Subject: Short roller guide with two carriages for our stop tables

Hello,

We build saw and drilling tables for joinery and window workshops. Fences, stops and small cameras have to slide along the table and stay where the operator puts them. We need a roller linear guide: a short rail with two carriages, one of which can be locked anywhere along it. We expect to take 5,000 sets a year.

The rail is 300 mm long and bolts to our flat table from above with three M6 socket head screws, 10, 130 and 250 mm from one end. Each carriage takes a plate on four M5 screws at 36 mm along and 32 mm across. The plates cover the carriage tops but don't overhang them.

The free strip of table is 52 mm wide, and the plate may sit no more than 36 mm above the table. The hand control may stand out up to 50 mm beyond the carriage on one side, and has to work with the plate on. With both carriages on the rail we need at least 120 mm of free travel. A set should weigh no more than 1.2 kg. Our tables have their own end stops.

Each carriage carries 200 N, down or sideways, centred on its four screws. The locked one must hold 150 N along the rail after a hand pull of no more than 50 N. The guide lives indoors among wood dust and aluminium chips. Play will come with wear, and our fitters must be able to take it up with the rail still bolted down.

We can pay about 70 euros a set. I know you are a general machine shop, that you can't grind long parts, and that you have one fitter for this job.

Regards,
Purchasing, table machines

The designer's answer:

## What 52 mm, 36 mm and 200 N leave us

The strip fixes the width and the plate fixes the height. Two carriages may use up 300 − 120 = 180 mm of rail between them. At 5,000 sets a year, one fitter has about 24 minutes a set.

The load cases are:
- 200 N sideways on a carriage. At plate height it also tips the carriage.
- 200 N downward.
- 150 N along the rail on the locked carriage.
- The clamp's own force, which turns out to be the largest.

## Where the rollers run

I size everything around one bought roller: sealed, grooved, 5 x 17 x 8 mm, with its axis 10.23 mm from the centre of a 6 mm shaft. Its groove takes load sideways and downward.

| Track | At the brief's limits | Verdict |
|---|---|---|
| Rollers outside a narrow central rail | An M6 head is 10 mm wide and must pass between the shafts, so their centres are 16 mm apart or more; 16 + 2 x (10.23 + 8.5) = 53.5 mm | Too wide |
| Steel channel | This rail's volume in steel weighs 1.37 kg | Too heavy |
| Flat rollers on bare aluminium walls | No downward support without more rollers; chips get pressed into the track | More parts, poor wear |
| Aluminium channel with two hard steel shafts | 46 mm wide, 0.47 kg without shafts | Chosen |

The last one also suits a shop without a long grinder: the shafts come ground and chromed. An extruded rail needs little more than sawing, drilling and lip rolling, which serves the price.

## Four rollers in one row

The shafts stand 22 mm apart. Four rollers stand between them in a zigzag, 0.77 mm either side of the centre line. Two bear on one shaft and two on the other. Each clears the opposite shaft by about 1.1 mm, so it doesn't rub there while turning the other way.

Pitches of 17.6 mm (plain carriage) and 17.3 mm (locking carriage) leave 0.67 and 0.37 mm between rollers. The bodies are 72 and 85 mm long, the longer one making room for the brake. With 2.2 mm caps the carriages measure 76.4 and 89.4 mm.

A centred side load isn't shared equally. The worst roller is a fixed one near the middle of the locking carriage: 200 x 33.4 / 34.6 = 193 N, against a static rating of 820 N.

## Stacking up 32 mm

From the table up:
- The rail screws' heads end at 8.5 mm.
- The lowest axle heads are at 9.05 mm, which is why those heads are only 2.2 mm high.
- The shaft centres are at 13.75 mm and the body's underside at 19.5 mm.
- The body is 12.5 mm thick: 1 mm for a washer, 4 mm of floor, 7 mm of eccentric and a 0.5 mm relief that keeps the adjusters off the plate.

## Holding a shaft without screws

Each shaft lies in a groove whose centre is 1 mm behind the channel wall. The mouth is 5.66 mm high, so a 6 mm shaft can't come out. The upper lip is extruded 0.25 mm open. The shaft slides in from the end and the lip is rolled shut, with no screws or glue for the fitter to handle.

## Taking up play from above

Sprung rollers would give way unless each spring held more than the 148 N that a side load puts on the worst adjustable roller. I use eccentrics instead. Each has its thread 0.75 mm off centre. Turned 45° either way from the middle, it moves the roller 0.75 x sin 45° = 0.53 mm.

The adjustable axle comes up from below, where no key reaches on a bolted rail, so its socket is in the tip. At 3 N·m it clamps with about 3,000 / (0.2 x 5) = 3,000 N. A 10 mm washer spreads this over the body. Without it, the roller's 8.6 mm inner ring would overlap the edge of the 6.7 mm hole by only 0.2 mm on one side.

## A brake that doesn't load the rollers

| Lock | At 150 N and friction 0.1 | Verdict |
|---|---|---|
| One pad on one shaft | 1,500 N on the pad; its overhang puts at least 1.3 times that, 1,950 N, on the nearest roller | Over the 820 N rating |
| Two shoes spreading onto both shafts | 750 N on each shaft, in balance | Chosen |

The shoes hang back to back in a T-slot with a 4 mm pin between them. A bought M6 clamping lever screws in from the side, so the plate can stay on. Its stud squeezes the heads against the far wall, and the feet spread.

A 50 N pull at 45 mm gives 2,250 N·mm. With friction of 0.2 at thread and tip, the stud pushes 2,250 / (0.79 + 0.32) ≈ 2,000 N. The arms about the pin are 4 and 6.25 mm, so each shaft gets about 1,280 N and the pair holds 2 x 0.1 x 1,280 = 256 N. At a friction of 0.15 the stud reaches 2,600 N and each shaft 1,700 N; the parts have to bear that.

Half a turn back withdraws the stud 0.5 mm, and a small spring parts the heads.

## Keeping chips off the shafts

The rollers are sealed. A cap at each carriage end has a tongue that pushes chips along the channel, and two oiled felts that wipe the shafts ahead of the rollers.

## Pieces, materials and processes

| Piece | Count | Material | Process and what it asks |
|---|---|---|---|
| Rail | 1 | 6063-T6, black anodised | Extruded; one section, rounded corners; holes drilled after anodising |
| Carriage bodies | 2 | 6063-T6, black anodised | One extruded section for both, then milled; slot corners take a cutter's radius |
| Eccentric | 4 | 11SMnPb30, copper plated | Turned, then drilled and tapped off centre |
| Axles, fixed and adjustable | 4 + 4 | 23MnB4, class 10.9 | Cold headed, thread rolled, journal ground; one outline, two socket positions |
| End cap | 4 | PA6 | Injection moulded; draft, and a slide for each felt pocket |
| Wiper | 8 | Felt | Die cut; one thickness |
| Brake shoe | 2 | Brass C360 | Outline milled on a bar; both alike |
| Brake spring | 1 | Spring steel | Coiled |
| Bought | – | – | Shafts, rollers, washers, cap screws, pivot pin, clamping lever |

One die for both bodies and one shape for all four caps serve the 70 euros.

## Order of assembly

1. Slide the shafts into the rail and roll the lips shut.
2. Drop the eccentrics into the bodies. Fit washers, rollers and axles from below, with thread locker on the fixed axles and the adjustable ones left slack.
3. Lay pin and spring between the shoes, pinch the heads and slide the set into the slot. Screw in the lever.
4. Push the felts into the caps and screw the caps on; one of them shuts the slot.
5. Run the carriages onto the rail, turn the eccentrics until the play is gone, and tighten their axles.

## Check against the brief

| Target | Verdict |
|---|---|
| Strip 52 mm, plate at 36 mm or less | Met: 46 and 32 mm |
| Rail length, M6 and M5 patterns | Met: 300 mm; 10, 130 and 250 mm from one end; 36 x 32 mm |
| Free travel 120 mm | Met: 300 − 76.4 − 89.4 = 134 mm |
| Mass 1.2 kg | Met: about 1.0 kg (rail 0.47, shafts 0.13, bodies 0.20, rest 0.2) |
| 200 N sideways | Not fully shown: 193 of 820 N radially on the worst roller, but tipping adds 200 x 18.25 / 22 = 166 N up on one shaft and down on the other; this share is to be tested |
| 200 N down | To be tested: each shaft's two rollers share 100 N along their axes, while their rating is radial; the maker must give an axial one |
| Hold 150 N at 50 N of hand | About 256 N by calculation; to be tested on oiled shafts |
| Control within 50 mm, plate on | Met: 38 mm clamped, 42 mm released with the handle lifted |
| Play taken up on the bolted rail | Met, but the plate must come off first |
| Dust and chips | To be tested; the tongue runs 1.5 mm above the channel floor, so fine chips pass under it |
| 70 euros | Not costed; needs quotes for bought parts and tooling, and shop times |
| One fitter | To be tested: a timed assembly against the 24 minutes |

Weak spots still open:
- A brake slot 0.1 mm off centre would leave an estimated 300 N on the nearest roller; the drawing needs a tolerance for it.
- The released shoes float, and the near one may have only about 0.1 mm of room. If it rubs, the slot must be wider on the lever's side and the lever turned back further.
- A pull much above 50 N will bed the brass in; the shoes' contact pressure has to be worked out for harder pulls.
- The plate's screws must not pass right through the body, because the rail is 1 mm below. The buyer has to confirm screws that reach in 12.5 mm at most.
- The eccentrics hold by friction alone; a vibration test must show whether they need a positive lock.
- The brake bends the rail's floor, which is only 2.5 mm thick under a counterbore, and pulls on the 1.5 mm roof over its slot; both are to be worked out for the 2,600 N stud force, then tested.
- The lever's axis is 24 mm above the table and its handle is longer than that, so it can only swing over the top. We must ask the buyer whether that space is free.

design.py (build123d, millimetres) builds the pieces and their assembly, and ends with product, the parts list, where each made piece names the folder of its shop programs. Its other words: bodies: what moves as one, the first standing still; joins: how the copies of a body hold; joints: a tree, each at 0 in the pose drawn; after: joints that move first; holds_by: the pair that keeps a setting, or hand, or load; stops: copies that meet at the end of a range; couples: gears, screws, belts and cables; followers: pushed along until they touch; springs: their two ends; order: each copy with the way it comes from, and how far; show: about six seconds of the product at work; stands: false if it is held, hung or bolted down; mounted: what a wall, door or bench holds; set: formed after fitting; comes_out: pulls right out; carries: the load of its use; yearly: how many are made in a year; spec: the ratings, loads, sizes and flows of such a product; turn: leaves its place by turning.

FILE: design.py
"""Built-in roller linear guide, size 15: a rail with two shafts, a plain carriage and a locking one."""
from collections import namedtuple
from math import cos, radians, sin, tan

from build123d import *


# ISO 261 coarse threads
AXLE_M, MOUNT_M = 5, 5
CAP_M, STUD_M = 2.5, 6
PITCH = {2.5: 0.45, 5: 0.8, 6: 1}
MOUTH = 0.4  # chamfer at the mouth of a hole
EDGE = 0.5  # corner radius of the extrusions

# Bought track roller, sealed, with a gothic arch groove
ROLLER_D, ROLLER_W, ROLLER_GAUGE = 17, 8, 20.46  # gauge: over the centres of seated shafts
ARCH_R, ARCH_ANGLE = 3.3, 30
RING_D, RING_UP, RING_DOWN, BORE_CHAMFER, SEAL_D, SEAL_GAP = 8.6, 5.75, 2.5, 0.3, 12.5, 0.03

# Axles, class 10.9, tightened to 3 N m: the fixed ones by the head, the adjustable ones from above by a socket in the tip
AXLE_L, JOURNAL_D, JOURNAL_L, STEP_L, TIP_CHAMFER = 20, 4.98, 7, 0.6, 0.5
BLANK_D, THREAD_FROM = AXLE_M - 0.65 * PITCH[AXLE_M], JOURNAL_L + STEP_L + PITCH[AXLE_M]  # of the rolled thread
HEAD_D, HEAD_H, HEAD_FILLET, ROOT_R, HEAD_KEY, HEAD_KEY_DEPTH = 9, 2.2, 1, 0.2, 3, 1.6
TIP_KEY, TIP_KEY_DEPTH = 2.5, 3
SPACER_D, SPACER_BORE, SPACER_T, SPOT_D = 10, 5.05, 1, 12  # DIN 988 ring between roller and body, in a spot face

# Carriage bodies
WIDTH, HEIGHT, BODY_H = 46, 32, 12.5
BODY_Z = HEIGHT - BODY_H
RELIEF_W, RELIEF_DEPTH = 20, 0.5
MOUNT_PITCH = (36, 32)  # size 15 carriage top: 4 x M5
Carriage = namedtuple("Carriage", "x length first_axle pitch fixed_side")
PLAIN = Carriage(x=-50.5, length=72, first_axle=-26, pitch=17.6, fixed_side=-1)
LOCKING = Carriage(x=68.5, length=85, first_axle=-33.4, pitch=17.3, fixed_side=1)

# Rail
RAIL_L, RAIL_H, FLOOR_Z, CHANNEL_W = 300, 18.5, 7.5, 20
LAND_W, LIP_Z = 9.5, 17.4  # flat top of each wall, and the tip of the lip that is rolled onto the shaft
LIP_GAPE, GAPE_ANGLE = 0.25, 45  # before rolling
SHAFT_D, SHAFT_Y, SHAFT_CHAMFER = 6, 11, 0.5
SHAFT_Z = BODY_Z - RING_UP
AXLE_Y = SHAFT_Y - ROLLER_GAUGE / 2
BOLT_PITCH, BOLT_END, BOLT_COUNT = 120, 10, 3
BOLT_D, BOLT_HEAD_D, BOLT_HEAD_DEPTH, BOLT_HEAD_H = 6.6, 11, 5, 6  # for ISO 4762 M6 screws, whose heads the carriages clear
BOLTS = [(RAIL_L / 2 - BOLT_END - k * BOLT_PITCH, 0) for k in range(BOLT_COUNT)]

# Eccentrics
SEAT_D, OFFSET, SET_ANGLE, ECCENTRIC_CHAMFER = 16, 0.75, 12, 0.4
ECCENTRIC_H, SEAT_PLAY, SEAT_HOLE_D = 7, 0.06, 6.7
SLACK_ANGLES = (156, 70, 45, 45)  # each turns back until its roller meets the shaft again or a neighbour
ECCENTRIC_D = SEAT_D - SEAT_PLAY
SEAT_Z = BODY_H - RELIEF_DEPTH - ECCENTRIC_H
PIN_D, PIN_PITCH, PIN_DEPTH = 3, 10.5, 3.5  # for a pin spanner

# End caps and wipers
CAP_T, CAP_INSET, CAP_DRAFT = 2.2, 0.3, 1
CAP_GAP = 0.5  # tongue to channel, shafts and bolt heads
CAP_SCREW_Y, CAP_SCREW_Z, CAP_SCREW_L = 17, 8, 6
CAP_HOLE_D, CAP_HEAD_D, CAP_KEY, CAP_KEY_DEPTH = 2.9, 5.6, 1.5, 1  # ISO 10642 M2.5
FELT_T, FELT_H, FELT_BACK, FELT_SQUEEZE, FELT_WIPE, FELT_WALL = 1.5, 6, 5.2, 0.2, 0.4, 0.8
TONGUE_W = CHANNEL_W - 2 * CAP_GAP

# Brake: two like shoes hang back to back in a T-slot, with a pin between them. The lever's stud screws through the body and
# clamps their heads against the slot's far wall; this spreads their feet onto both shafts, so the force passes the rollers by.
STUD_X, STUD_Z, COLLAR_GAP = 34, 4.5, 1
STUD_L, RELEASE_ANGLE = 12, 180
SHOE_W, SHOE_PLAY, SHOE_TRAVEL, SHOE_SWING = 14, 0.1, 0.5, 3
SHOE_BACK, SHOE_FACE, SHOE_FOOT, SHOE_CHIN, SHOE_TOP = 1, 8.6, -8.6, 1.2, 9.8
CROWN_R, BROW_R, SOLE_R = 50, 4, 4  # the sole is a little flatter than the shaft, so that the pair can settle
SLOT_TOP, SLOT_R, LEDGE_W, LEDGE_T = 10.5, 2.1, 2.5, 1
PIVOT_D, PIVOT_Z, PIVOT_PLAY = 4, 0.5, 0.04  # ISO 8734, as long as the shoes are wide
SPRING_D, SPRING_WIRE, SPRING_COILS, SPRING_FREE, SPRING_FITTED = 3.5, 0.4, 9, 15, 10
SPRING_HOLE_D, SPRING_Z = 3.8, 7.1
LEVER_Y = -WIDTH / 2 - COLLAR_GAP
CROWN_Y = -LEVER_Y - STUD_L
SLOT_DEPTH = FELT_WALL + SHOE_W + 2 * SHOE_PLAY
SHOE_X = LOCKING.length / 2 - SLOT_DEPTH + SHOE_PLAY + SHOE_W / 2

# Bought clamping lever: heights count outward from the collar's inner face
COLLAR_D, COLLAR_CHAMFER = 10, 0.3
COLLAR_H, THREAD_CHAMFER, NECK_D, NECK_TOP, LIFT, HANDLE_PLAY = 11, 0.6, 6, 23.5, 3.5, 0.1
BUTTON_D, BUTTON_H, BUTTON_FILLET, BUTTON_KEY, BUTTON_KEY_DEPTH = 8.5, 3, 2, 2.5, 1.5
HUB_FOOT, HUB_WAIST, HUB_TOP, HUB_TOP_ANGLE = 7, 17.5, 24.2, 8
HUB_FOOT_D, HUB_WAIST_D, HUB_TAPER, HUB_FILLET = 12.5, 15, 6, 1
REACH, ARM_ROOT_W, ARM_TIP_W, ARM_FILLET = 49.5, 10, 6.5, 0.8
BACK_Z, BACK_ANGLE, BELLY_FROM, BELLY_ANGLE = 23.5, 15, 9, 20
PAD_FROM, PAD_H, TIP_R, TIP_FILLET = 38.5, 1.2, 3.5, 1.5
HOLLOW_WALL, HOLLOW_ROOF, HOLLOW_R, CAST_DRAFT = 1.9, 2.5, 1.2, 2

ON_BASE = (Align.CENTER, Align.CENTER, Align.MIN)


def axles(c):
    """The four roller axes of a carriage, in a zigzag row."""
    return [(c.first_axle + k * c.pitch, AXLE_Y * (-1) ** k) for k in range(4)]


def fixed_axles(c):
    return [(x, y) for x, y in axles(c) if y * c.fixed_side > 0]


def seats(c):
    """Centres of the eccentrics that carry the other two rollers."""
    angle = radians(SET_ANGLE * c.fixed_side)
    return [(x - OFFSET * cos(angle), y - OFFSET * sin(angle)) for x, y in axles(c) if y * c.fixed_side < 0]


def tap_depths(m, engaged):
    """Depths of thread and of tap drill for a screw that goes so far into a blind hole."""
    return engaged + 2 * PITCH[m], engaged + 4 * PITCH[m]


def blind_hole(d, depth, core_d=None, core_depth=None):
    """The room of a chamfered hole below z = 0 with its drill point; a thread has a deeper core."""
    steps = [(d / 2, -depth)] + ([(core_d / 2, -depth), (core_d / 2, -core_depth)] if core_d else [])
    r, z = steps[-1]
    with BuildPart(mode=Mode.PRIVATE) as hole:
        with BuildSketch(Plane.XZ):
            Polygon((0, 0), (d / 2 + MOUTH, 0), (d / 2, -MOUTH), *steps, (0, z - r / tan(radians(59))), align=None)
        revolve(axis=Axis.Z)
    return hole.part


def tapped_hole(m, engaged):
    thread, drill = tap_depths(m, engaged)
    return blind_hole(m, thread, m - PITCH[m], drill)


def socket(key, depth):
    """The room of a hexagon socket below z = 0."""
    with BuildPart(mode=Mode.PRIVATE) as room:
        with BuildSketch():
            RegularPolygon(key / 2, 6, major_radius=False)
        extrude(amount=-depth)
    return room.part


def mirrored(half):
    """A section's corners (y, z, radius) from those of its right half."""
    return half + [(-y, z, r) for y, z, r in reversed(half)]


def rounded(corners):
    """The face within corners (u, v, radius)."""
    with BuildSketch(mode=Mode.PRIVATE) as face:
        Polygon(*[c[:2] for c in corners], align=None)
        for u, v, r in corners:
            if r:
                fillet(face.vertices().sort_by_distance((u, v, 0))[0], r)
    return face.sketch


BODY_SECTION = mirrored([(WIDTH / 2, 0, EDGE), (WIDTH / 2, BODY_H, EDGE), (RELIEF_W / 2, BODY_H, 0),
                         (RELIEF_W / 2, BODY_H - RELIEF_DEPTH, 0)])
SHAFTS_BELOW = [(y, -RING_UP) for y in (-SHAFT_Y, SHAFT_Y)]  # as seen from a body's underside
SLOT_HALF = CROWN_Y + SHOE_TRAVEL / 2
SLOT_SECTION = [(y - SHOE_TRAVEL / 2, z, r) for y, z, r in mirrored([(SLOT_HALF - LEDGE_W, -LEDGE_T, 0), (SLOT_HALF - LEDGE_W, LEDGE_T, 0),
                                                                    (SLOT_HALF, LEDGE_T, SLOT_R), (SLOT_HALF, SLOT_TOP, SLOT_R)])]


def make_rail(gape=0.0):
    """The seats under and behind the shafts are extruded to size. Only the lips gape, and are rolled shut on the seated shafts."""
    with BuildPart() as rail:
        with BuildSketch(Plane.YZ):
            add(rounded(mirrored([(WIDTH / 2, 0, EDGE), (WIDTH / 2, RAIL_H, EDGE), (WIDTH / 2 - LAND_W, RAIL_H, EDGE),
                                  (CHANNEL_W / 2, LIP_Z + gape, EDGE), (CHANNEL_W / 2, FLOOR_Z, EDGE)])))
            with Locations(*[Pos(side * SHAFT_Y, SHAFT_Z) * Rot(Z=90 + side * GAPE_ANGLE) * Pos(X=gape / 2) for side in (-1, 1)]):
                if gape:
                    SlotCenterToCenter(gape, SHAFT_D, mode=Mode.SUBTRACT)
                else:
                    Circle(SHAFT_D / 2, mode=Mode.SUBTRACT)
        extrude(amount=RAIL_L / 2, both=True)
        with Locations(*[(x, y, FLOOR_Z) for x, y in BOLTS]):
            CounterBoreHole(BOLT_D / 2, BOLT_HEAD_D / 2, BOLT_HEAD_DEPTH)
            CounterSinkHole(BOLT_HEAD_D / 2, BOLT_HEAD_D / 2 + MOUTH, BOLT_HEAD_DEPTH, 90)
    return rail.part


def make_shaft():
    with BuildPart() as shaft:
        with BuildSketch(Plane.YZ):
            Circle(SHAFT_D / 2)
        extrude(amount=RAIL_L / 2, both=True)
        chamfer(shaft.edges().filter_by(GeomType.CIRCLE), SHAFT_CHAMFER)
    return shaft.part


def carriage_body(c):
    with BuildPart() as body:
        with BuildSketch(Plane.YZ):
            add(rounded(BODY_SECTION))
        extrude(amount=c.length / 2, both=True)
        with Locations((0, 0, BODY_H)), GridLocations(*MOUNT_PITCH, 2, 2):
            CounterSinkHole(MOUNT_M / 2, MOUNT_M / 2 + MOUTH, counter_sink_angle=90)
        with Locations((0, 0, BODY_H - RELIEF_DEPTH)):
            with Locations(*fixed_axles(c)):
                CounterSinkHole(AXLE_M / 2, AXLE_M / 2 + MOUTH, counter_sink_angle=90)
            with Locations(*seats(c)):
                CounterBoreHole(SEAT_HOLE_D / 2, SEAT_D / 2, ECCENTRIC_H)
        with Locations(*fixed_axles(c), *seats(c)):  # spot faces in the underside
            Hole(SPOT_D / 2, SPACER_T)
        with Locations(*[Pos(x, y, SPACER_T) * Rot(X=180) for x, y in fixed_axles(c)]):
            CounterSinkHole(AXLE_M / 2, AXLE_M / 2 + MOUTH, counter_sink_angle=90)
        for end in (-1, 1):
            with Locations(*[Pos(end * c.length / 2, y, CAP_SCREW_Z) * Rot(Y=end * 90) for y in (-CAP_SCREW_Y, CAP_SCREW_Y)]):
                add(tapped_hole(CAP_M, CAP_SCREW_L - CAP_T), mode=Mode.SUBTRACT)
    return body.part


def make_plain_body():
    return carriage_body(PLAIN)


def make_locking_body():
    with BuildPart() as body:
        add(carriage_body(LOCKING))
        with BuildSketch(Plane.YZ.offset(LOCKING.length / 2)):  # T-slot of the brake shoes, shut by the end cap
            add(rounded(SLOT_SECTION))
        extrude(amount=-SLOT_DEPTH, mode=Mode.SUBTRACT)
        with Locations(Pos(STUD_X, -WIDTH / 2, STUD_Z) * Rot(X=90)):
            CounterSinkHole(STUD_M / 2, STUD_M / 2 + MOUTH, STUD_L, 90)
    return body.part


def make_eccentric():
    with BuildPart() as eccentric:
        Cylinder(ECCENTRIC_D / 2, ECCENTRIC_H, align=ON_BASE)
        chamfer(eccentric.edges().filter_by(GeomType.CIRCLE), ECCENTRIC_CHAMFER)
        with Locations(Pos(OFFSET, 0, ECCENTRIC_H), Pos(X=OFFSET) * Rot(X=180)):
            CounterSinkHole(AXLE_M / 2, AXLE_M / 2 + MOUTH, counter_sink_angle=90)
        with Locations((0, 0, ECCENTRIC_H)), GridLocations(0, PIN_PITCH, 1, 2):
            add(blind_hole(PIN_D, PIN_DEPTH), mode=Mode.SUBTRACT)
    return eccentric.part


def axle(socket_at, key, depth):
    """A low head, a plain journal for the roller's bore, and the thread."""
    with BuildPart() as screw:
        with BuildSketch(Plane.XZ):
            Polygon((0, HEAD_H), (HEAD_D / 2, HEAD_H), (HEAD_D / 2, 0), (JOURNAL_D / 2, 0), (JOURNAL_D / 2, -JOURNAL_L),
                    (BLANK_D / 2, -JOURNAL_L - STEP_L), (BLANK_D / 2, -THREAD_FROM), (AXLE_M / 2, -THREAD_FROM),
                    (AXLE_M / 2, -AXLE_L), (0, -AXLE_L), align=None)
            fillet(vertices().sort_by_distance((JOURNAL_D / 2, 0, 0))[0], ROOT_R)
        revolve(axis=Axis.Z)
        fillet(screw.edges().sort_by(Axis.Z)[-1], HEAD_FILLET)
        chamfer(screw.edges().sort_by(Axis.Z)[0], TIP_CHAMFER)
        with Locations(socket_at):
            add(socket(key, depth), mode=Mode.SUBTRACT)
    return screw.part


def make_axle_screw():
    return axle(Pos(Z=HEAD_H), HEAD_KEY, HEAD_KEY_DEPTH)


def make_adjustable_axle():
    return axle(Pos(Z=-AXLE_L) * Rot(X=180), TIP_KEY, TIP_KEY_DEPTH)


def felt_pockets(length):
    """The room of a cap's two pockets, each open only toward its shaft."""
    with BuildPart(mode=Mode.PRIVATE) as pockets:
        with BuildSketch(Plane.YZ.offset(FELT_BACK)), Locations((-RING_UP, 0)):
            Rectangle(FELT_H - FELT_SQUEEZE, FELT_T - FELT_SQUEEZE, align=(Align.CENTER, Align.MIN))
        extrude(amount=length, taper=-CAP_DRAFT / 2)
        fillet(pockets.faces().sort_by(Axis.Z)[-1].edges().sort_by(Axis.X)[:-1], EDGE / 2)
        mirror(about=Plane.YZ)
    return pockets.part


def make_end_cap():
    """Lies on its inner face; y counts up from the body's underside."""
    side, top = WIDTH / 2 - CAP_INSET, BODY_H - CAP_INSET
    foot = FLOOR_Z - BOLT_HEAD_DEPTH + BOLT_HEAD_H + CAP_GAP - BODY_Z
    with BuildPart() as cap:
        with BuildSketch() as plate:
            add(rounded(mirrored([(TONGUE_W / 2, foot, EDGE), (TONGUE_W / 2, 0, EDGE), (side, 0, EDGE), (side, top, 2 * EDGE),
                                  (RELIEF_W / 2, top, 0), (RELIEF_W / 2, top - RELIEF_DEPTH, 0)])))
            with Locations(*SHAFTS_BELOW):
                Circle(SHAFT_D / 2 + CAP_GAP, mode=Mode.SUBTRACT)
        extrude(amount=CAP_T, taper=CAP_DRAFT)
        with BuildSketch():  # inner walls of the wipers' pockets, to either side of the end roller
            add(plate.sketch)
            with Locations((0, -RING_UP)):
                Rectangle(WIDTH, FELT_H + 2 * FELT_WALL, mode=Mode.INTERSECT)
                Rectangle(2 * (FELT_BACK - FELT_WALL), BODY_H, mode=Mode.SUBTRACT)
        extrude(amount=-FELT_WALL)
        add(felt_pockets(TONGUE_W / 2), mode=Mode.SUBTRACT)
        with Locations((-CAP_SCREW_Y, CAP_SCREW_Z, CAP_T), (CAP_SCREW_Y, CAP_SCREW_Z, CAP_T)):
            CounterSinkHole(CAP_HOLE_D / 2, CAP_HEAD_D / 2, counter_sink_angle=90)
    return cap.part


def make_wiper():  # oiled felt, squeezed into its pocket and pressed on one shaft
    with BuildPart() as wiper:
        with BuildSketch():
            with Locations((FELT_BACK, 0)):
                Rectangle(TONGUE_W / 2 - FELT_BACK, FELT_H, align=(Align.MIN, Align.CENTER))
            with Locations((SHAFT_Y, 0)):
                Circle(SHAFT_D / 2 - FELT_WIPE, mode=Mode.SUBTRACT)
        extrude(amount=FELT_T / 2, both=True)
    return wiper.part


def make_brake_shoe():  # lies on its side; x counts from the rail's middle, y up from the body's underside
    with BuildPart() as shoe:
        with BuildSketch():
            add(rounded([(SHOE_BACK, SHOE_FOOT, EDGE), (SHOE_FACE, SHOE_FOOT, 0), (SHOE_FACE, SHOE_CHIN - SLOT_R, 0),
                         (CROWN_Y - LEDGE_W, SHOE_CHIN, 0), (WIDTH / 2, SHOE_CHIN, 0), (WIDTH / 2, SHOE_TOP, 0), (SHOE_BACK, SHOE_TOP, EDGE)]))
            with Locations((CROWN_Y - CROWN_R, STUD_Z)):  # the crown bears on the stud or on the slot's wall
                Circle(CROWN_R, mode=Mode.INTERSECT)
            for z, r in ((SHOE_CHIN, SLOT_R), (SHOE_TOP, BROW_R)):
                fillet(vertices().sort_by_distance((CROWN_Y, z, 0))[0], r)
            for at, r in (((SHAFT_Y - SHAFT_D / 2 + SOLE_R, -RING_UP), SOLE_R), ((CROWN_Y - LEDGE_W, SHOE_CHIN - SLOT_R), SLOT_R),
                          ((-PIVOT_PLAY / 2, PIVOT_Z), (PIVOT_D + PIVOT_PLAY) / 2)):
                with Locations(at):  # hollows for the shaft, the slot's ledge and the pin
                    Circle(r, mode=Mode.SUBTRACT)
        extrude(amount=SHOE_W / 2, both=True)
        with Locations(Pos(0, SPRING_Z) * Rot(Y=90)):
            Cylinder(SPRING_HOLE_D / 2, SPRING_FITTED, mode=Mode.SUBTRACT)
    return shoe.part


def make_pivot_pin():
    with BuildPart() as pin:
        Cylinder(PIVOT_D / 2, SHOE_W, align=ON_BASE)
    return pin.part


def make_stud():
    """The lever's insert, with the head of its retaining screw."""
    with BuildPart() as stud:
        Cylinder(COLLAR_D / 2, COLLAR_H, align=ON_BASE)
        chamfer(stud.edges().sort_by(Axis.Z)[0], COLLAR_CHAMFER)
        Cylinder(NECK_D / 2, NECK_TOP, align=ON_BASE)
        with Locations((0, 0, -STUD_L)):
            Cylinder(STUD_M / 2, STUD_L, align=ON_BASE)
        chamfer(stud.edges().sort_by(Axis.Z)[0], THREAD_CHAMFER)
        with Locations((0, 0, NECK_TOP)):
            Cylinder(BUTTON_D / 2, BUTTON_H, align=ON_BASE)
        fillet(stud.edges().sort_by(Axis.Z)[-1], BUTTON_FILLET)
        with Locations((0, 0, NECK_TOP + BUTTON_H)):
            add(socket(BUTTON_KEY, BUTTON_KEY_DEPTH), mode=Mode.SUBTRACT)
    return stud.part


def back(x):
    """Height of the arm's outer face."""
    return BACK_Z + x * tan(radians(BACK_ANGLE))


def belly(x):
    """Height of the arm's inner face."""
    return HUB_WAIST + (x - BELLY_FROM) * tan(radians(BELLY_ANGLE))


BELLY = [(0, HUB_WAIST, 0), (BELLY_FROM, HUB_WAIST, 0), (PAD_FROM, belly(PAD_FROM), 0),
         (PAD_FROM + PAD_H, belly(PAD_FROM + PAD_H) - PAD_H, 0), (REACH, belly(REACH) - PAD_H, TIP_R)]


def handle_arm():
    def half_width(x):
        return (ARM_ROOT_W + (ARM_TIP_W - ARM_ROOT_W) * x / REACH) / 2

    def plan(x0, x1, wall=0.0, r=0.0):
        return rounded([(x, side * (half_width(x) - wall), r) for x, side in ((x0, -1), (x1, -1), (x1, 1), (x0, 1))])

    with BuildPart(mode=Mode.PRIVATE) as hollow:  # cores the arm out from the inner face
        with BuildSketch(Plane.XY.offset(HUB_WAIST)):
            add(plan(BELLY_FROM, PAD_FROM - PAD_H, HOLLOW_WALL, HOLLOW_R))
        extrude(amount=back(PAD_FROM) - HUB_WAIST, taper=CAST_DRAFT)
        split(bisect_by=Plane((0, 0, back(0) - HOLLOW_ROOF)).rotated((0, -BACK_ANGLE, 0)), keep=Keep.BOTTOM)
        fillet(hollow.faces().sort_by(Axis.Z)[-1].edges(), EDGE)
    with BuildPart(mode=Mode.PRIVATE) as arm:
        with BuildSketch(Plane.XY.offset(HUB_WAIST)):
            add(plan(0, REACH + TIP_R))
        extrude(amount=back(REACH) - HUB_WAIST, taper=CAST_DRAFT)
        with BuildSketch(Plane.XZ):
            add(rounded(BELLY + [(REACH - EDGE, back(REACH - EDGE), TIP_FILLET), (0, back(0), 0)]))
        extrude(amount=ARM_ROOT_W, both=True, mode=Mode.INTERSECT)
        fillet(arm.edges().sort_by(SortBy.LENGTH)[-2:], ARM_FILLET)
        add(hollow.part, mode=Mode.SUBTRACT)
    return arm.part


def make_handle():
    with BuildPart() as handle:
        with BuildSketch(Plane.XZ):
            Polygon((0, HUB_FOOT), (HUB_FOOT_D / 2, HUB_FOOT), (HUB_WAIST_D / 2, HUB_WAIST),
                    (0, HUB_WAIST + HUB_WAIST_D / 2 / tan(radians(HUB_TAPER))), align=None)
        revolve(axis=Axis.Z)
        split(bisect_by=Plane((0, 0, HUB_TOP)).rotated((0, -HUB_TOP_ANGLE, 0)), keep=Keep.BOTTOM)
        fillet(handle.faces().sort_by(Axis.Z)[-1].edges(), HUB_FILLET)
        add(handle_arm())
        for d, z, length in ((COLLAR_D, 0, COLLAR_H), (NECK_D, 0, NECK_TOP), (BUTTON_D, NECK_TOP - LIFT, COLLAR_H)):
            with Locations((0, 0, z)):  # bores for the insert; the unit's serration and spring are left out
                Cylinder(d / 2 + HANDLE_PLAY, length, align=ON_BASE, mode=Mode.SUBTRACT)
    return handle.part


def make_spring():  # the room of a coil spring as fitted
    with BuildPart() as spring:
        Cylinder(SPRING_D / 2, SPRING_FITTED, align=ON_BASE)
        Hole(SPRING_D / 2 - SPRING_WIRE)
    return spring.part


def make_roller():
    """Outer ring with its seals."""
    shift = ARCH_R - SHAFT_D / 2
    with BuildSketch() as arch:
        for side, mode in ((1, Mode.ADD), (-1, Mode.INTERSECT)):
            with Locations((ROLLER_GAUGE / 2 + shift * cos(radians(ARCH_ANGLE)), side * shift * sin(radians(ARCH_ANGLE)))):
                Circle(ARCH_R, mode=mode)
    bore, seal, rim, half = RING_D / 2 + SEAL_GAP, SEAL_D / 2, ROLLER_D / 2, ROLLER_W / 2
    with BuildPart() as roller:
        with BuildSketch(Plane.XZ):
            add(rounded([(bore, EDGE - RING_DOWN, 0), (seal, EDGE - RING_DOWN, 0), (seal, -half, 0), (rim, -half, EDGE),
                         (rim, half, EDGE), (seal, half, 0), (seal, half - EDGE, 0), (bore, half - EDGE, 0)]))
            add(arch.sketch, mode=Mode.SUBTRACT)
        revolve(axis=Axis.Z)
    return roller.part


def make_inner_ring():
    with BuildPart() as ring:
        with Locations((0, 0, -RING_DOWN)):
            Cylinder(RING_D / 2, RING_DOWN + RING_UP, align=ON_BASE)
        Hole(AXLE_M / 2)
        chamfer(ring.edges().filter_by(GeomType.CIRCLE).group_by(SortBy.RADIUS)[0], BORE_CHAMFER)
    return ring.part


def make_spacer_washer():
    with BuildPart() as washer:
        Cylinder(SPACER_D / 2, SPACER_T, align=ON_BASE)
        Hole(SPACER_BORE / 2)
    return washer.part


def make_cap_screw():
    with BuildPart() as screw:
        with BuildSketch(Plane.XZ):
            Polygon((0, 0), (0, -CAP_SCREW_L), (CAP_M / 2, -CAP_SCREW_L), (CAP_M / 2, (CAP_M - CAP_HEAD_D) / 2), (CAP_HEAD_D / 2, 0), align=None)
        revolve(axis=Axis.Z)
        add(socket(CAP_KEY, CAP_KEY_DEPTH), mode=Mode.SUBTRACT)
    return screw.part


CARRIAGES = {"plain": PLAIN, "locking": LOCKING}
ROLLERS = [Pos(c.x + x, y, SHAFT_Z) for c in CARRIAGES.values() for x, y in axles(c)]
HEADS = [(Pos(c.x + x, y, SHAFT_Z - RING_DOWN) * Rot(X=180), y * c.fixed_side > 0) for c in CARRIAGES.values() for x, y in axles(c)]
ECCENTRICS = [Pos(c.x + x, y, BODY_Z + SEAT_Z) * Rot(Z=SET_ANGLE * c.fixed_side) for c in CARRIAGES.values() for x, y in seats(c)]
ENDS = [Plane((c.x + end * c.length / 2, 0, BODY_Z), (0, end, 0), (end, 0, 0)).location for c in CARRIAGES.values() for end in (-1, 1)]
LEVER = Pos(LOCKING.x + STUD_X, LEVER_Y, BODY_Z + STUD_Z) * Rot(X=90)
BRAKE = Pos(LOCKING.x + SHOE_X, 0, BODY_Z) * Plane.YZ.location

if __name__ == "__main__":
    shaft, eccentric, cap, wiper, shoe = make_shaft(), make_eccentric(), make_end_cap(), make_wiper(), make_brake_shoe()
    roller, ring, spacer, cap_screw = make_roller(), make_inner_ring(), make_spacer_washer(), make_cap_screw()
    axle_screw, adjustable_axle = make_axle_screw(), make_adjustable_axle()
    assembly = Compound(children=[
        Location() * make_rail(),  # Rail-1
        *[Pos(0, y, SHAFT_Z) * shaft for y in (-SHAFT_Y, SHAFT_Y)],  # Shaft
        Pos(PLAIN.x, 0, BODY_Z) * make_plain_body(),  # Plain body-1
        Pos(LOCKING.x, 0, BODY_Z) * make_locking_body(),  # Locking body-1
        *[place * eccentric for place in ECCENTRICS],  # Eccentric
        *[place * roller for place in ROLLERS],  # Roller
        *[place * ring for place in ROLLERS],  # Inner ring
        *[place * Pos(Z=RING_UP) * spacer for place in ROLLERS],  # Spacer washer
        *[place * axle_screw for place, fixed in HEADS if fixed],  # Axle screw
        *[place * adjustable_axle for place, fixed in HEADS if not fixed],  # Adjustable axle
        *[place * cap for place in ENDS],  # End cap
        *[place * Pos(0, -RING_UP, (FELT_T - FELT_SQUEEZE) / 2) * Rot(Y=turn) * wiper for place in ENDS for turn in (0, 180)],  # Wiper
        *[place * Pos(y, CAP_SCREW_Z, CAP_T) * cap_screw for place in ENDS for y in (-CAP_SCREW_Y, CAP_SCREW_Y)],  # Cap screw
        *[BRAKE * Rot(Y=turn) * shoe for turn in (180, 0)],  # Brake shoe
        BRAKE * Pos(0, PIVOT_Z, -SHOE_W / 2) * make_pivot_pin(),  # Pivot pin-1
        BRAKE * Pos(-SPRING_FITTED / 2, SPRING_Z) * Rot(Y=90) * make_spring(),  # Spring-1
        LEVER * make_stud(),  # Stud-1
        LEVER * make_handle(),  # Handle-1
    ])


def on_brake(y, z):
    return list((BRAKE * Pos(y, z)).position)


def on_lever(height):
    return list((LEVER * Pos(Z=height)).position)


def put(copies, way, travel=30):
    return {"put": copies, "from": way, "travel": travel}


UP, DOWN, FRONT, REAR, ALONG = [0, 0, 1], [0, 0, -1], [0, -1, 0], [0, 1, 0], [1, 0, 0]
BETWEEN = LOCKING.x - PLAIN.x - (LOCKING.length + PLAIN.length) / 2 - 2 * CAP_T
OFF_RAIL = {name: RAIL_L / 2 - abs(c.x) + c.length / 2 + CAP_T for name, c in CARRIAGES.items()}

# Each carriage: its body and caps, four rollers that roll on the shafts, and two eccentrics
bodies, roller_joints, rolling = {}, [], []
steps = {"shoes": [{"put": ["Brake shoe-2"]}, put(["Pivot pin-1", "Spring-1"], FRONT), put(["Brake shoe-1"], FRONT)]}
for i, (name, c) in enumerate(CARRIAGES.items()):
    body, pair, four = f"{name.title()} body-1", (2 * i + 1, 2 * i + 2), range(4 * i + 1, 4 * i + 5)
    bodies[name] = [body, *[f"End cap-{n}" for n in pair], *[f"{p}-{n}" for p in ("Wiper", "Cap screw") for n in four]]
    steps[name] = [{"put": [body]}, put([f"Eccentric-{n}" for n in pair], UP)]
    for n in four:
        at, k = ROLLERS[n - 1].position, (n + 1) // 2
        side, carrier, screw = 1 if at.Y > 0 else -1, name, f"Axle screw-{k}"
        if side != c.fixed_side:
            carrier, screw = f"eccentric {k}", f"Adjustable axle-{k}"
            bodies[carrier] = [f"Eccentric-{k}"]
            # A key from above slackens the axle first, and the eccentric also turns on past 0 as play is taken up
            roller_joints.append({"name": f"preload {k}", "type": "hinge", "on": name, "moves": carrier, "at": list(ECCENTRICS[k - 1].position),
                                  "axis": [0, 0, c.fixed_side], "range": [0, SLACK_ANGLES[k - 1]], "holds_by": [f"Eccentric-{k}", body]})
        bodies[carrier] += [f"Spacer washer-{n}", f"Inner ring-{n}", screw]
        bodies[f"roller {n}"] = [f"Roller-{n}"]
        roller_joints.append({"name": f"roller {n}", "type": "hinge", "on": carrier, "moves": f"roller {n}", "at": list(at), "axis": UP})
        rolling.append({"follows": f"roller {n}", "drive": f"{name} travel", "between": [f"Roller-{n}", f"Shaft-{1 + (side > 0)}"], "friction": True})
        steps[name] += [put(copies, DOWN) for copies in ([f"Spacer washer-{n}"], [f"Roller-{n}", f"Inner ring-{n}"], [screw])]
    if c is LOCKING:
        steps[name] += [{"group": "shoes", "steps": steps["shoes"]}, put(["@shoes"], ALONG), put(["Stud-1", "Handle-1"], FRONT)]
    for n, end in zip(pair, (-1, 1)):
        felts = [put([f"Wiper-{2 * n - 1}"], [0, end, 0]), put([f"Wiper-{2 * n}"], [0, -end, 0])]
        steps[name] += [{"group": f"cap {n}", "steps": [{"put": [f"End cap-{n}"]}, *felts]},
                        *[put(copies, [end, 0, 0]) for copies in ([f"@cap {n}"], [f"Cap screw-{2 * n - 1}", f"Cap screw-{2 * n}"])]]

TRACK_ROLLER = {"bought": "U-groove track roller bearing SG15 2RS, 5 x 17 x 8", "material": "bearing steel 100Cr6", "finish": "steel"}
AXLE = {"material": "bolt steel 23MnB4", "finish": "blackened steel"}
CLAMP_LEVER = f"adjustable clamping lever M{STUD_M} x {STUD_L}, zinc handle sprung onto a serrated steel insert"

product = {
    "name": "Built-in roller linear guide, size 15",
    "yearly": 5000,
    "pieces": {
        "Rail": {"folder": "rail", "material": "aluminium 6063-T6", "finish": "#34363a anodised", "set": True},
        "Shaft": {"bought": f"linear shaft {SHAFT_D} h6 x {RAIL_L}, hardened 60 HRC, ground and hard chromed",
                  "material": "bearing steel 100Cr6", "finish": "chrome"},
        "Plain body": {"folder": "plain_body", "material": "aluminium 6063-T6", "finish": "#34363a anodised"},
        "Locking body": {"folder": "locking_body", "material": "aluminium 6063-T6", "finish": "#34363a anodised"},
        "Eccentric": {"folder": "eccentric", "material": "free-cutting steel 11SMnPb30", "finish": "copper"},
        "End cap": {"folder": "end_cap", "material": "PA6", "finish": "black plastic"},
        "Wiper": {"folder": "wiper", "material": "felt", "finish": "dark grey felt"},
        "Brake shoe": {"folder": "brake_shoe", "material": "brass C360", "finish": "brass"},
        "Spring": {"folder": "spring", "material": "spring steel", "finish": "blackened steel"},
        "Adjustable axle": {"folder": "adjustable_axle", **AXLE},
        # Fixed axles and cap screws go in with medium thread locker
        "Axle screw": {"folder": "axle_screw", **AXLE},
        "Cap screw": {"bought": f"ISO10642 M{CAP_M}x{CAP_SCREW_L}", "finish": "blackened steel"},
        "Roller": {**TRACK_ROLLER, "grams": 6},
        "Inner ring": {**TRACK_ROLLER, "grams": 2},
        "Spacer washer": {"bought": f"DIN988 support washer {AXLE_M} x {SPACER_D} x {SPACER_T}", "material": "spring steel", "finish": "steel"},
        "Pivot pin": {"bought": f"ISO8734 {PIVOT_D}x{SHOE_W}", "material": "bearing steel 100Cr6", "finish": "steel"},
        "Stud": {"bought": CLAMP_LEVER, "material": "steel C45", "finish": "blackened steel",
                 "threads": [{"male": True, "d": STUD_M, "pitch": PITCH[STUD_M], "from": [0, 0, 0], "to": [0, 0, -STUD_L]}]},
        "Handle": {"bought": CLAMP_LEVER, "material": "zinc", "finish": "black paint"},
    },
    "bodies": {"rail": ["Rail-1", "Shaft-1", "Shaft-2"], **bodies, "far shoe": ["Brake shoe-2", "Pivot pin-1", "Spring-1"],
               "near shoe": ["Brake shoe-1"], "stud": ["Stud-1"], "handle": ["Handle-1"]},
    "joins": [["Shaft-1", "Rail-1", "crimp"], ["Shaft-2", "Rail-1", "crimp"]],
    "joints": [
        # Each travel runs from the other carriage to off the rail; alone, a carriage runs off either end
        {"name": "plain travel", "type": "slide", "on": "rail", "moves": "plain", "at": [PLAIN.x, 0, SHAFT_Z], "axis": ALONG,
         "range": [-OFF_RAIL["plain"], BETWEEN], "comes_out": True},
        {"name": "locking travel", "type": "slide", "on": "rail", "moves": "locking", "at": [LOCKING.x, 0, SHAFT_Z], "axis": ALONG,
         "range": [-BETWEEN, OFF_RAIL["locking"]], "comes_out": True, "after": {"lever": RELEASE_ANGLE}, "holds_by": ["Brake shoe-2", "Shaft-2"]},
        # The far shoe rolls on its crown; released, the pair hangs on the slot's ledges, clear of both shafts
        {"name": "brake", "type": "hinge", "on": "locking", "moves": "far shoe", "at": on_brake(CROWN_Y, STUD_Z + 1), "axis": [-1, 0, 0],
         "range": [0, SHOE_SWING]},
        # Half a turn frees the brake; over a wide base, further turns take re-indexing of the handle
        {"name": "lever", "type": "screw", "on": "locking", "moves": "stud", "at": on_lever(0), "axis": FRONT,
         "pitch": PITCH[STUD_M], "range": [0, 360 * STUD_L / PITCH[STUD_M]], "comes_out": True},
        {"name": "clamp", "type": "hinge", "on": "far shoe", "moves": "near shoe", "at": on_brake(0, PIVOT_Z), "axis": ALONG,
         "range": [0, 2 * SHOE_SWING]},
        # The lifted handle drops back onto the teeth only at whole pitches
        {"name": "index", "type": "turn-slide", "on": "stud", "moves": "handle", "at": on_lever(COLLAR_H), "axis": FRONT,
         "range": {"slide": [0, LIFT], "turn": [0, 360]}, "after": {"index.slide": LIFT}, "holds_by": ["Handle-1", "Stud-1"]},
        *roller_joints,
    ],
    "stops": [{"joint": "plain travel", "at": BETWEEN, "between": ["End cap-2", "End cap-3"]},
              {"joint": "locking travel", "at": -BETWEEN, "between": ["End cap-3", "End cap-2"]},
              {"joint": "brake", "at": 0, "between": ["Brake shoe-2", "Shaft-2"]},
              {"joint": "clamp", "at": 0, "between": ["Brake shoe-1", "Shaft-1"]},
              {"joint": "clamp", "at": 2 * SHOE_SWING, "between": ["Brake shoe-1", "Locking body-1"]},
              {"joint": "index.slide", "at": 0, "between": ["Handle-1", "Stud-1"]},
              {"joint": "index.slide", "at": LIFT, "between": ["Handle-1", "Stud-1"]}],
    "couples": rolling,
    "followers": [{"joint": "clamp", "between": ["Brake shoe-1", "Stud-1"], "toward": 1},
                  {"joint": "brake", "between": ["Brake shoe-1", "Shaft-1"], "toward": 1}],
    "springs": [{"copy": "Spring-1", "from": ["far shoe", on_brake(SPRING_FITTED / 2, SPRING_Z)],
                 "to": ["near shoe", on_brake(-SPRING_FITTED / 2, SPRING_Z)]}],
    # The carriages go on with eccentrics slack and lever released, and are set afterwards
    "order": [{"put": ["Rail-1"]}, put(["Shaft-1", "Shaft-2"], ALONG, RAIL_L + 10),
              {"group": "plain", "steps": steps["plain"]}, put(["@plain"], [-1, 0, 0], RAIL_L / 2),
              {"group": "locking", "steps": steps["locking"]}, put(["@locking"], ALONG, RAIL_L / 2)],
    "show": [{"move": {"lever": RELEASE_ANGLE}, "seconds": 1},
             {"move": {"plain travel": -55, "locking travel": -35}, "seconds": 1.2},
             {"move": {"plain travel": 35, "locking travel": 35}, "seconds": 1.5},
             {"move": {"plain travel": 0, "locking travel": 0}, "seconds": 0.8},
             {"move": {"lever": 0}, "seconds": 0.8},
             {"move": {"index.slide": LIFT}, "seconds": 0.3},
             {"move": {"index.turn": 60}, "seconds": 0.5},
             {"move": {"index.slide": 0}, "seconds": 0.3}],
    "carries": [{"on": ["Plain body-1"], "newtons": 200}, {"on": ["Locking body-1"], "newtons": 200}],
    "stands": False,
    "mounted": ["Rail-1"],
    "spec": {"size": [RAIL_L, None, HEIGHT], "grams": 1000,
             "mates": [["Plain body-1", "M5"], ["Locking body-1", "M5"], ["Rail-1", "holes 120"]],
             "work": [{"drive": "lever", "by": "hand", "out": "clamp", "travel": 2 * SHOE_SWING, "newtons": 1500 * (RING_UP + PIVOT_Z)}],
             "loads": [{"joint": "lever", "newtons": 50}, {"on": "Locking body-1", "newtons": 150, "way": ALONG},
                       {"on": "Plain body-1", "newtons": 200, "way": REAR}]},
}
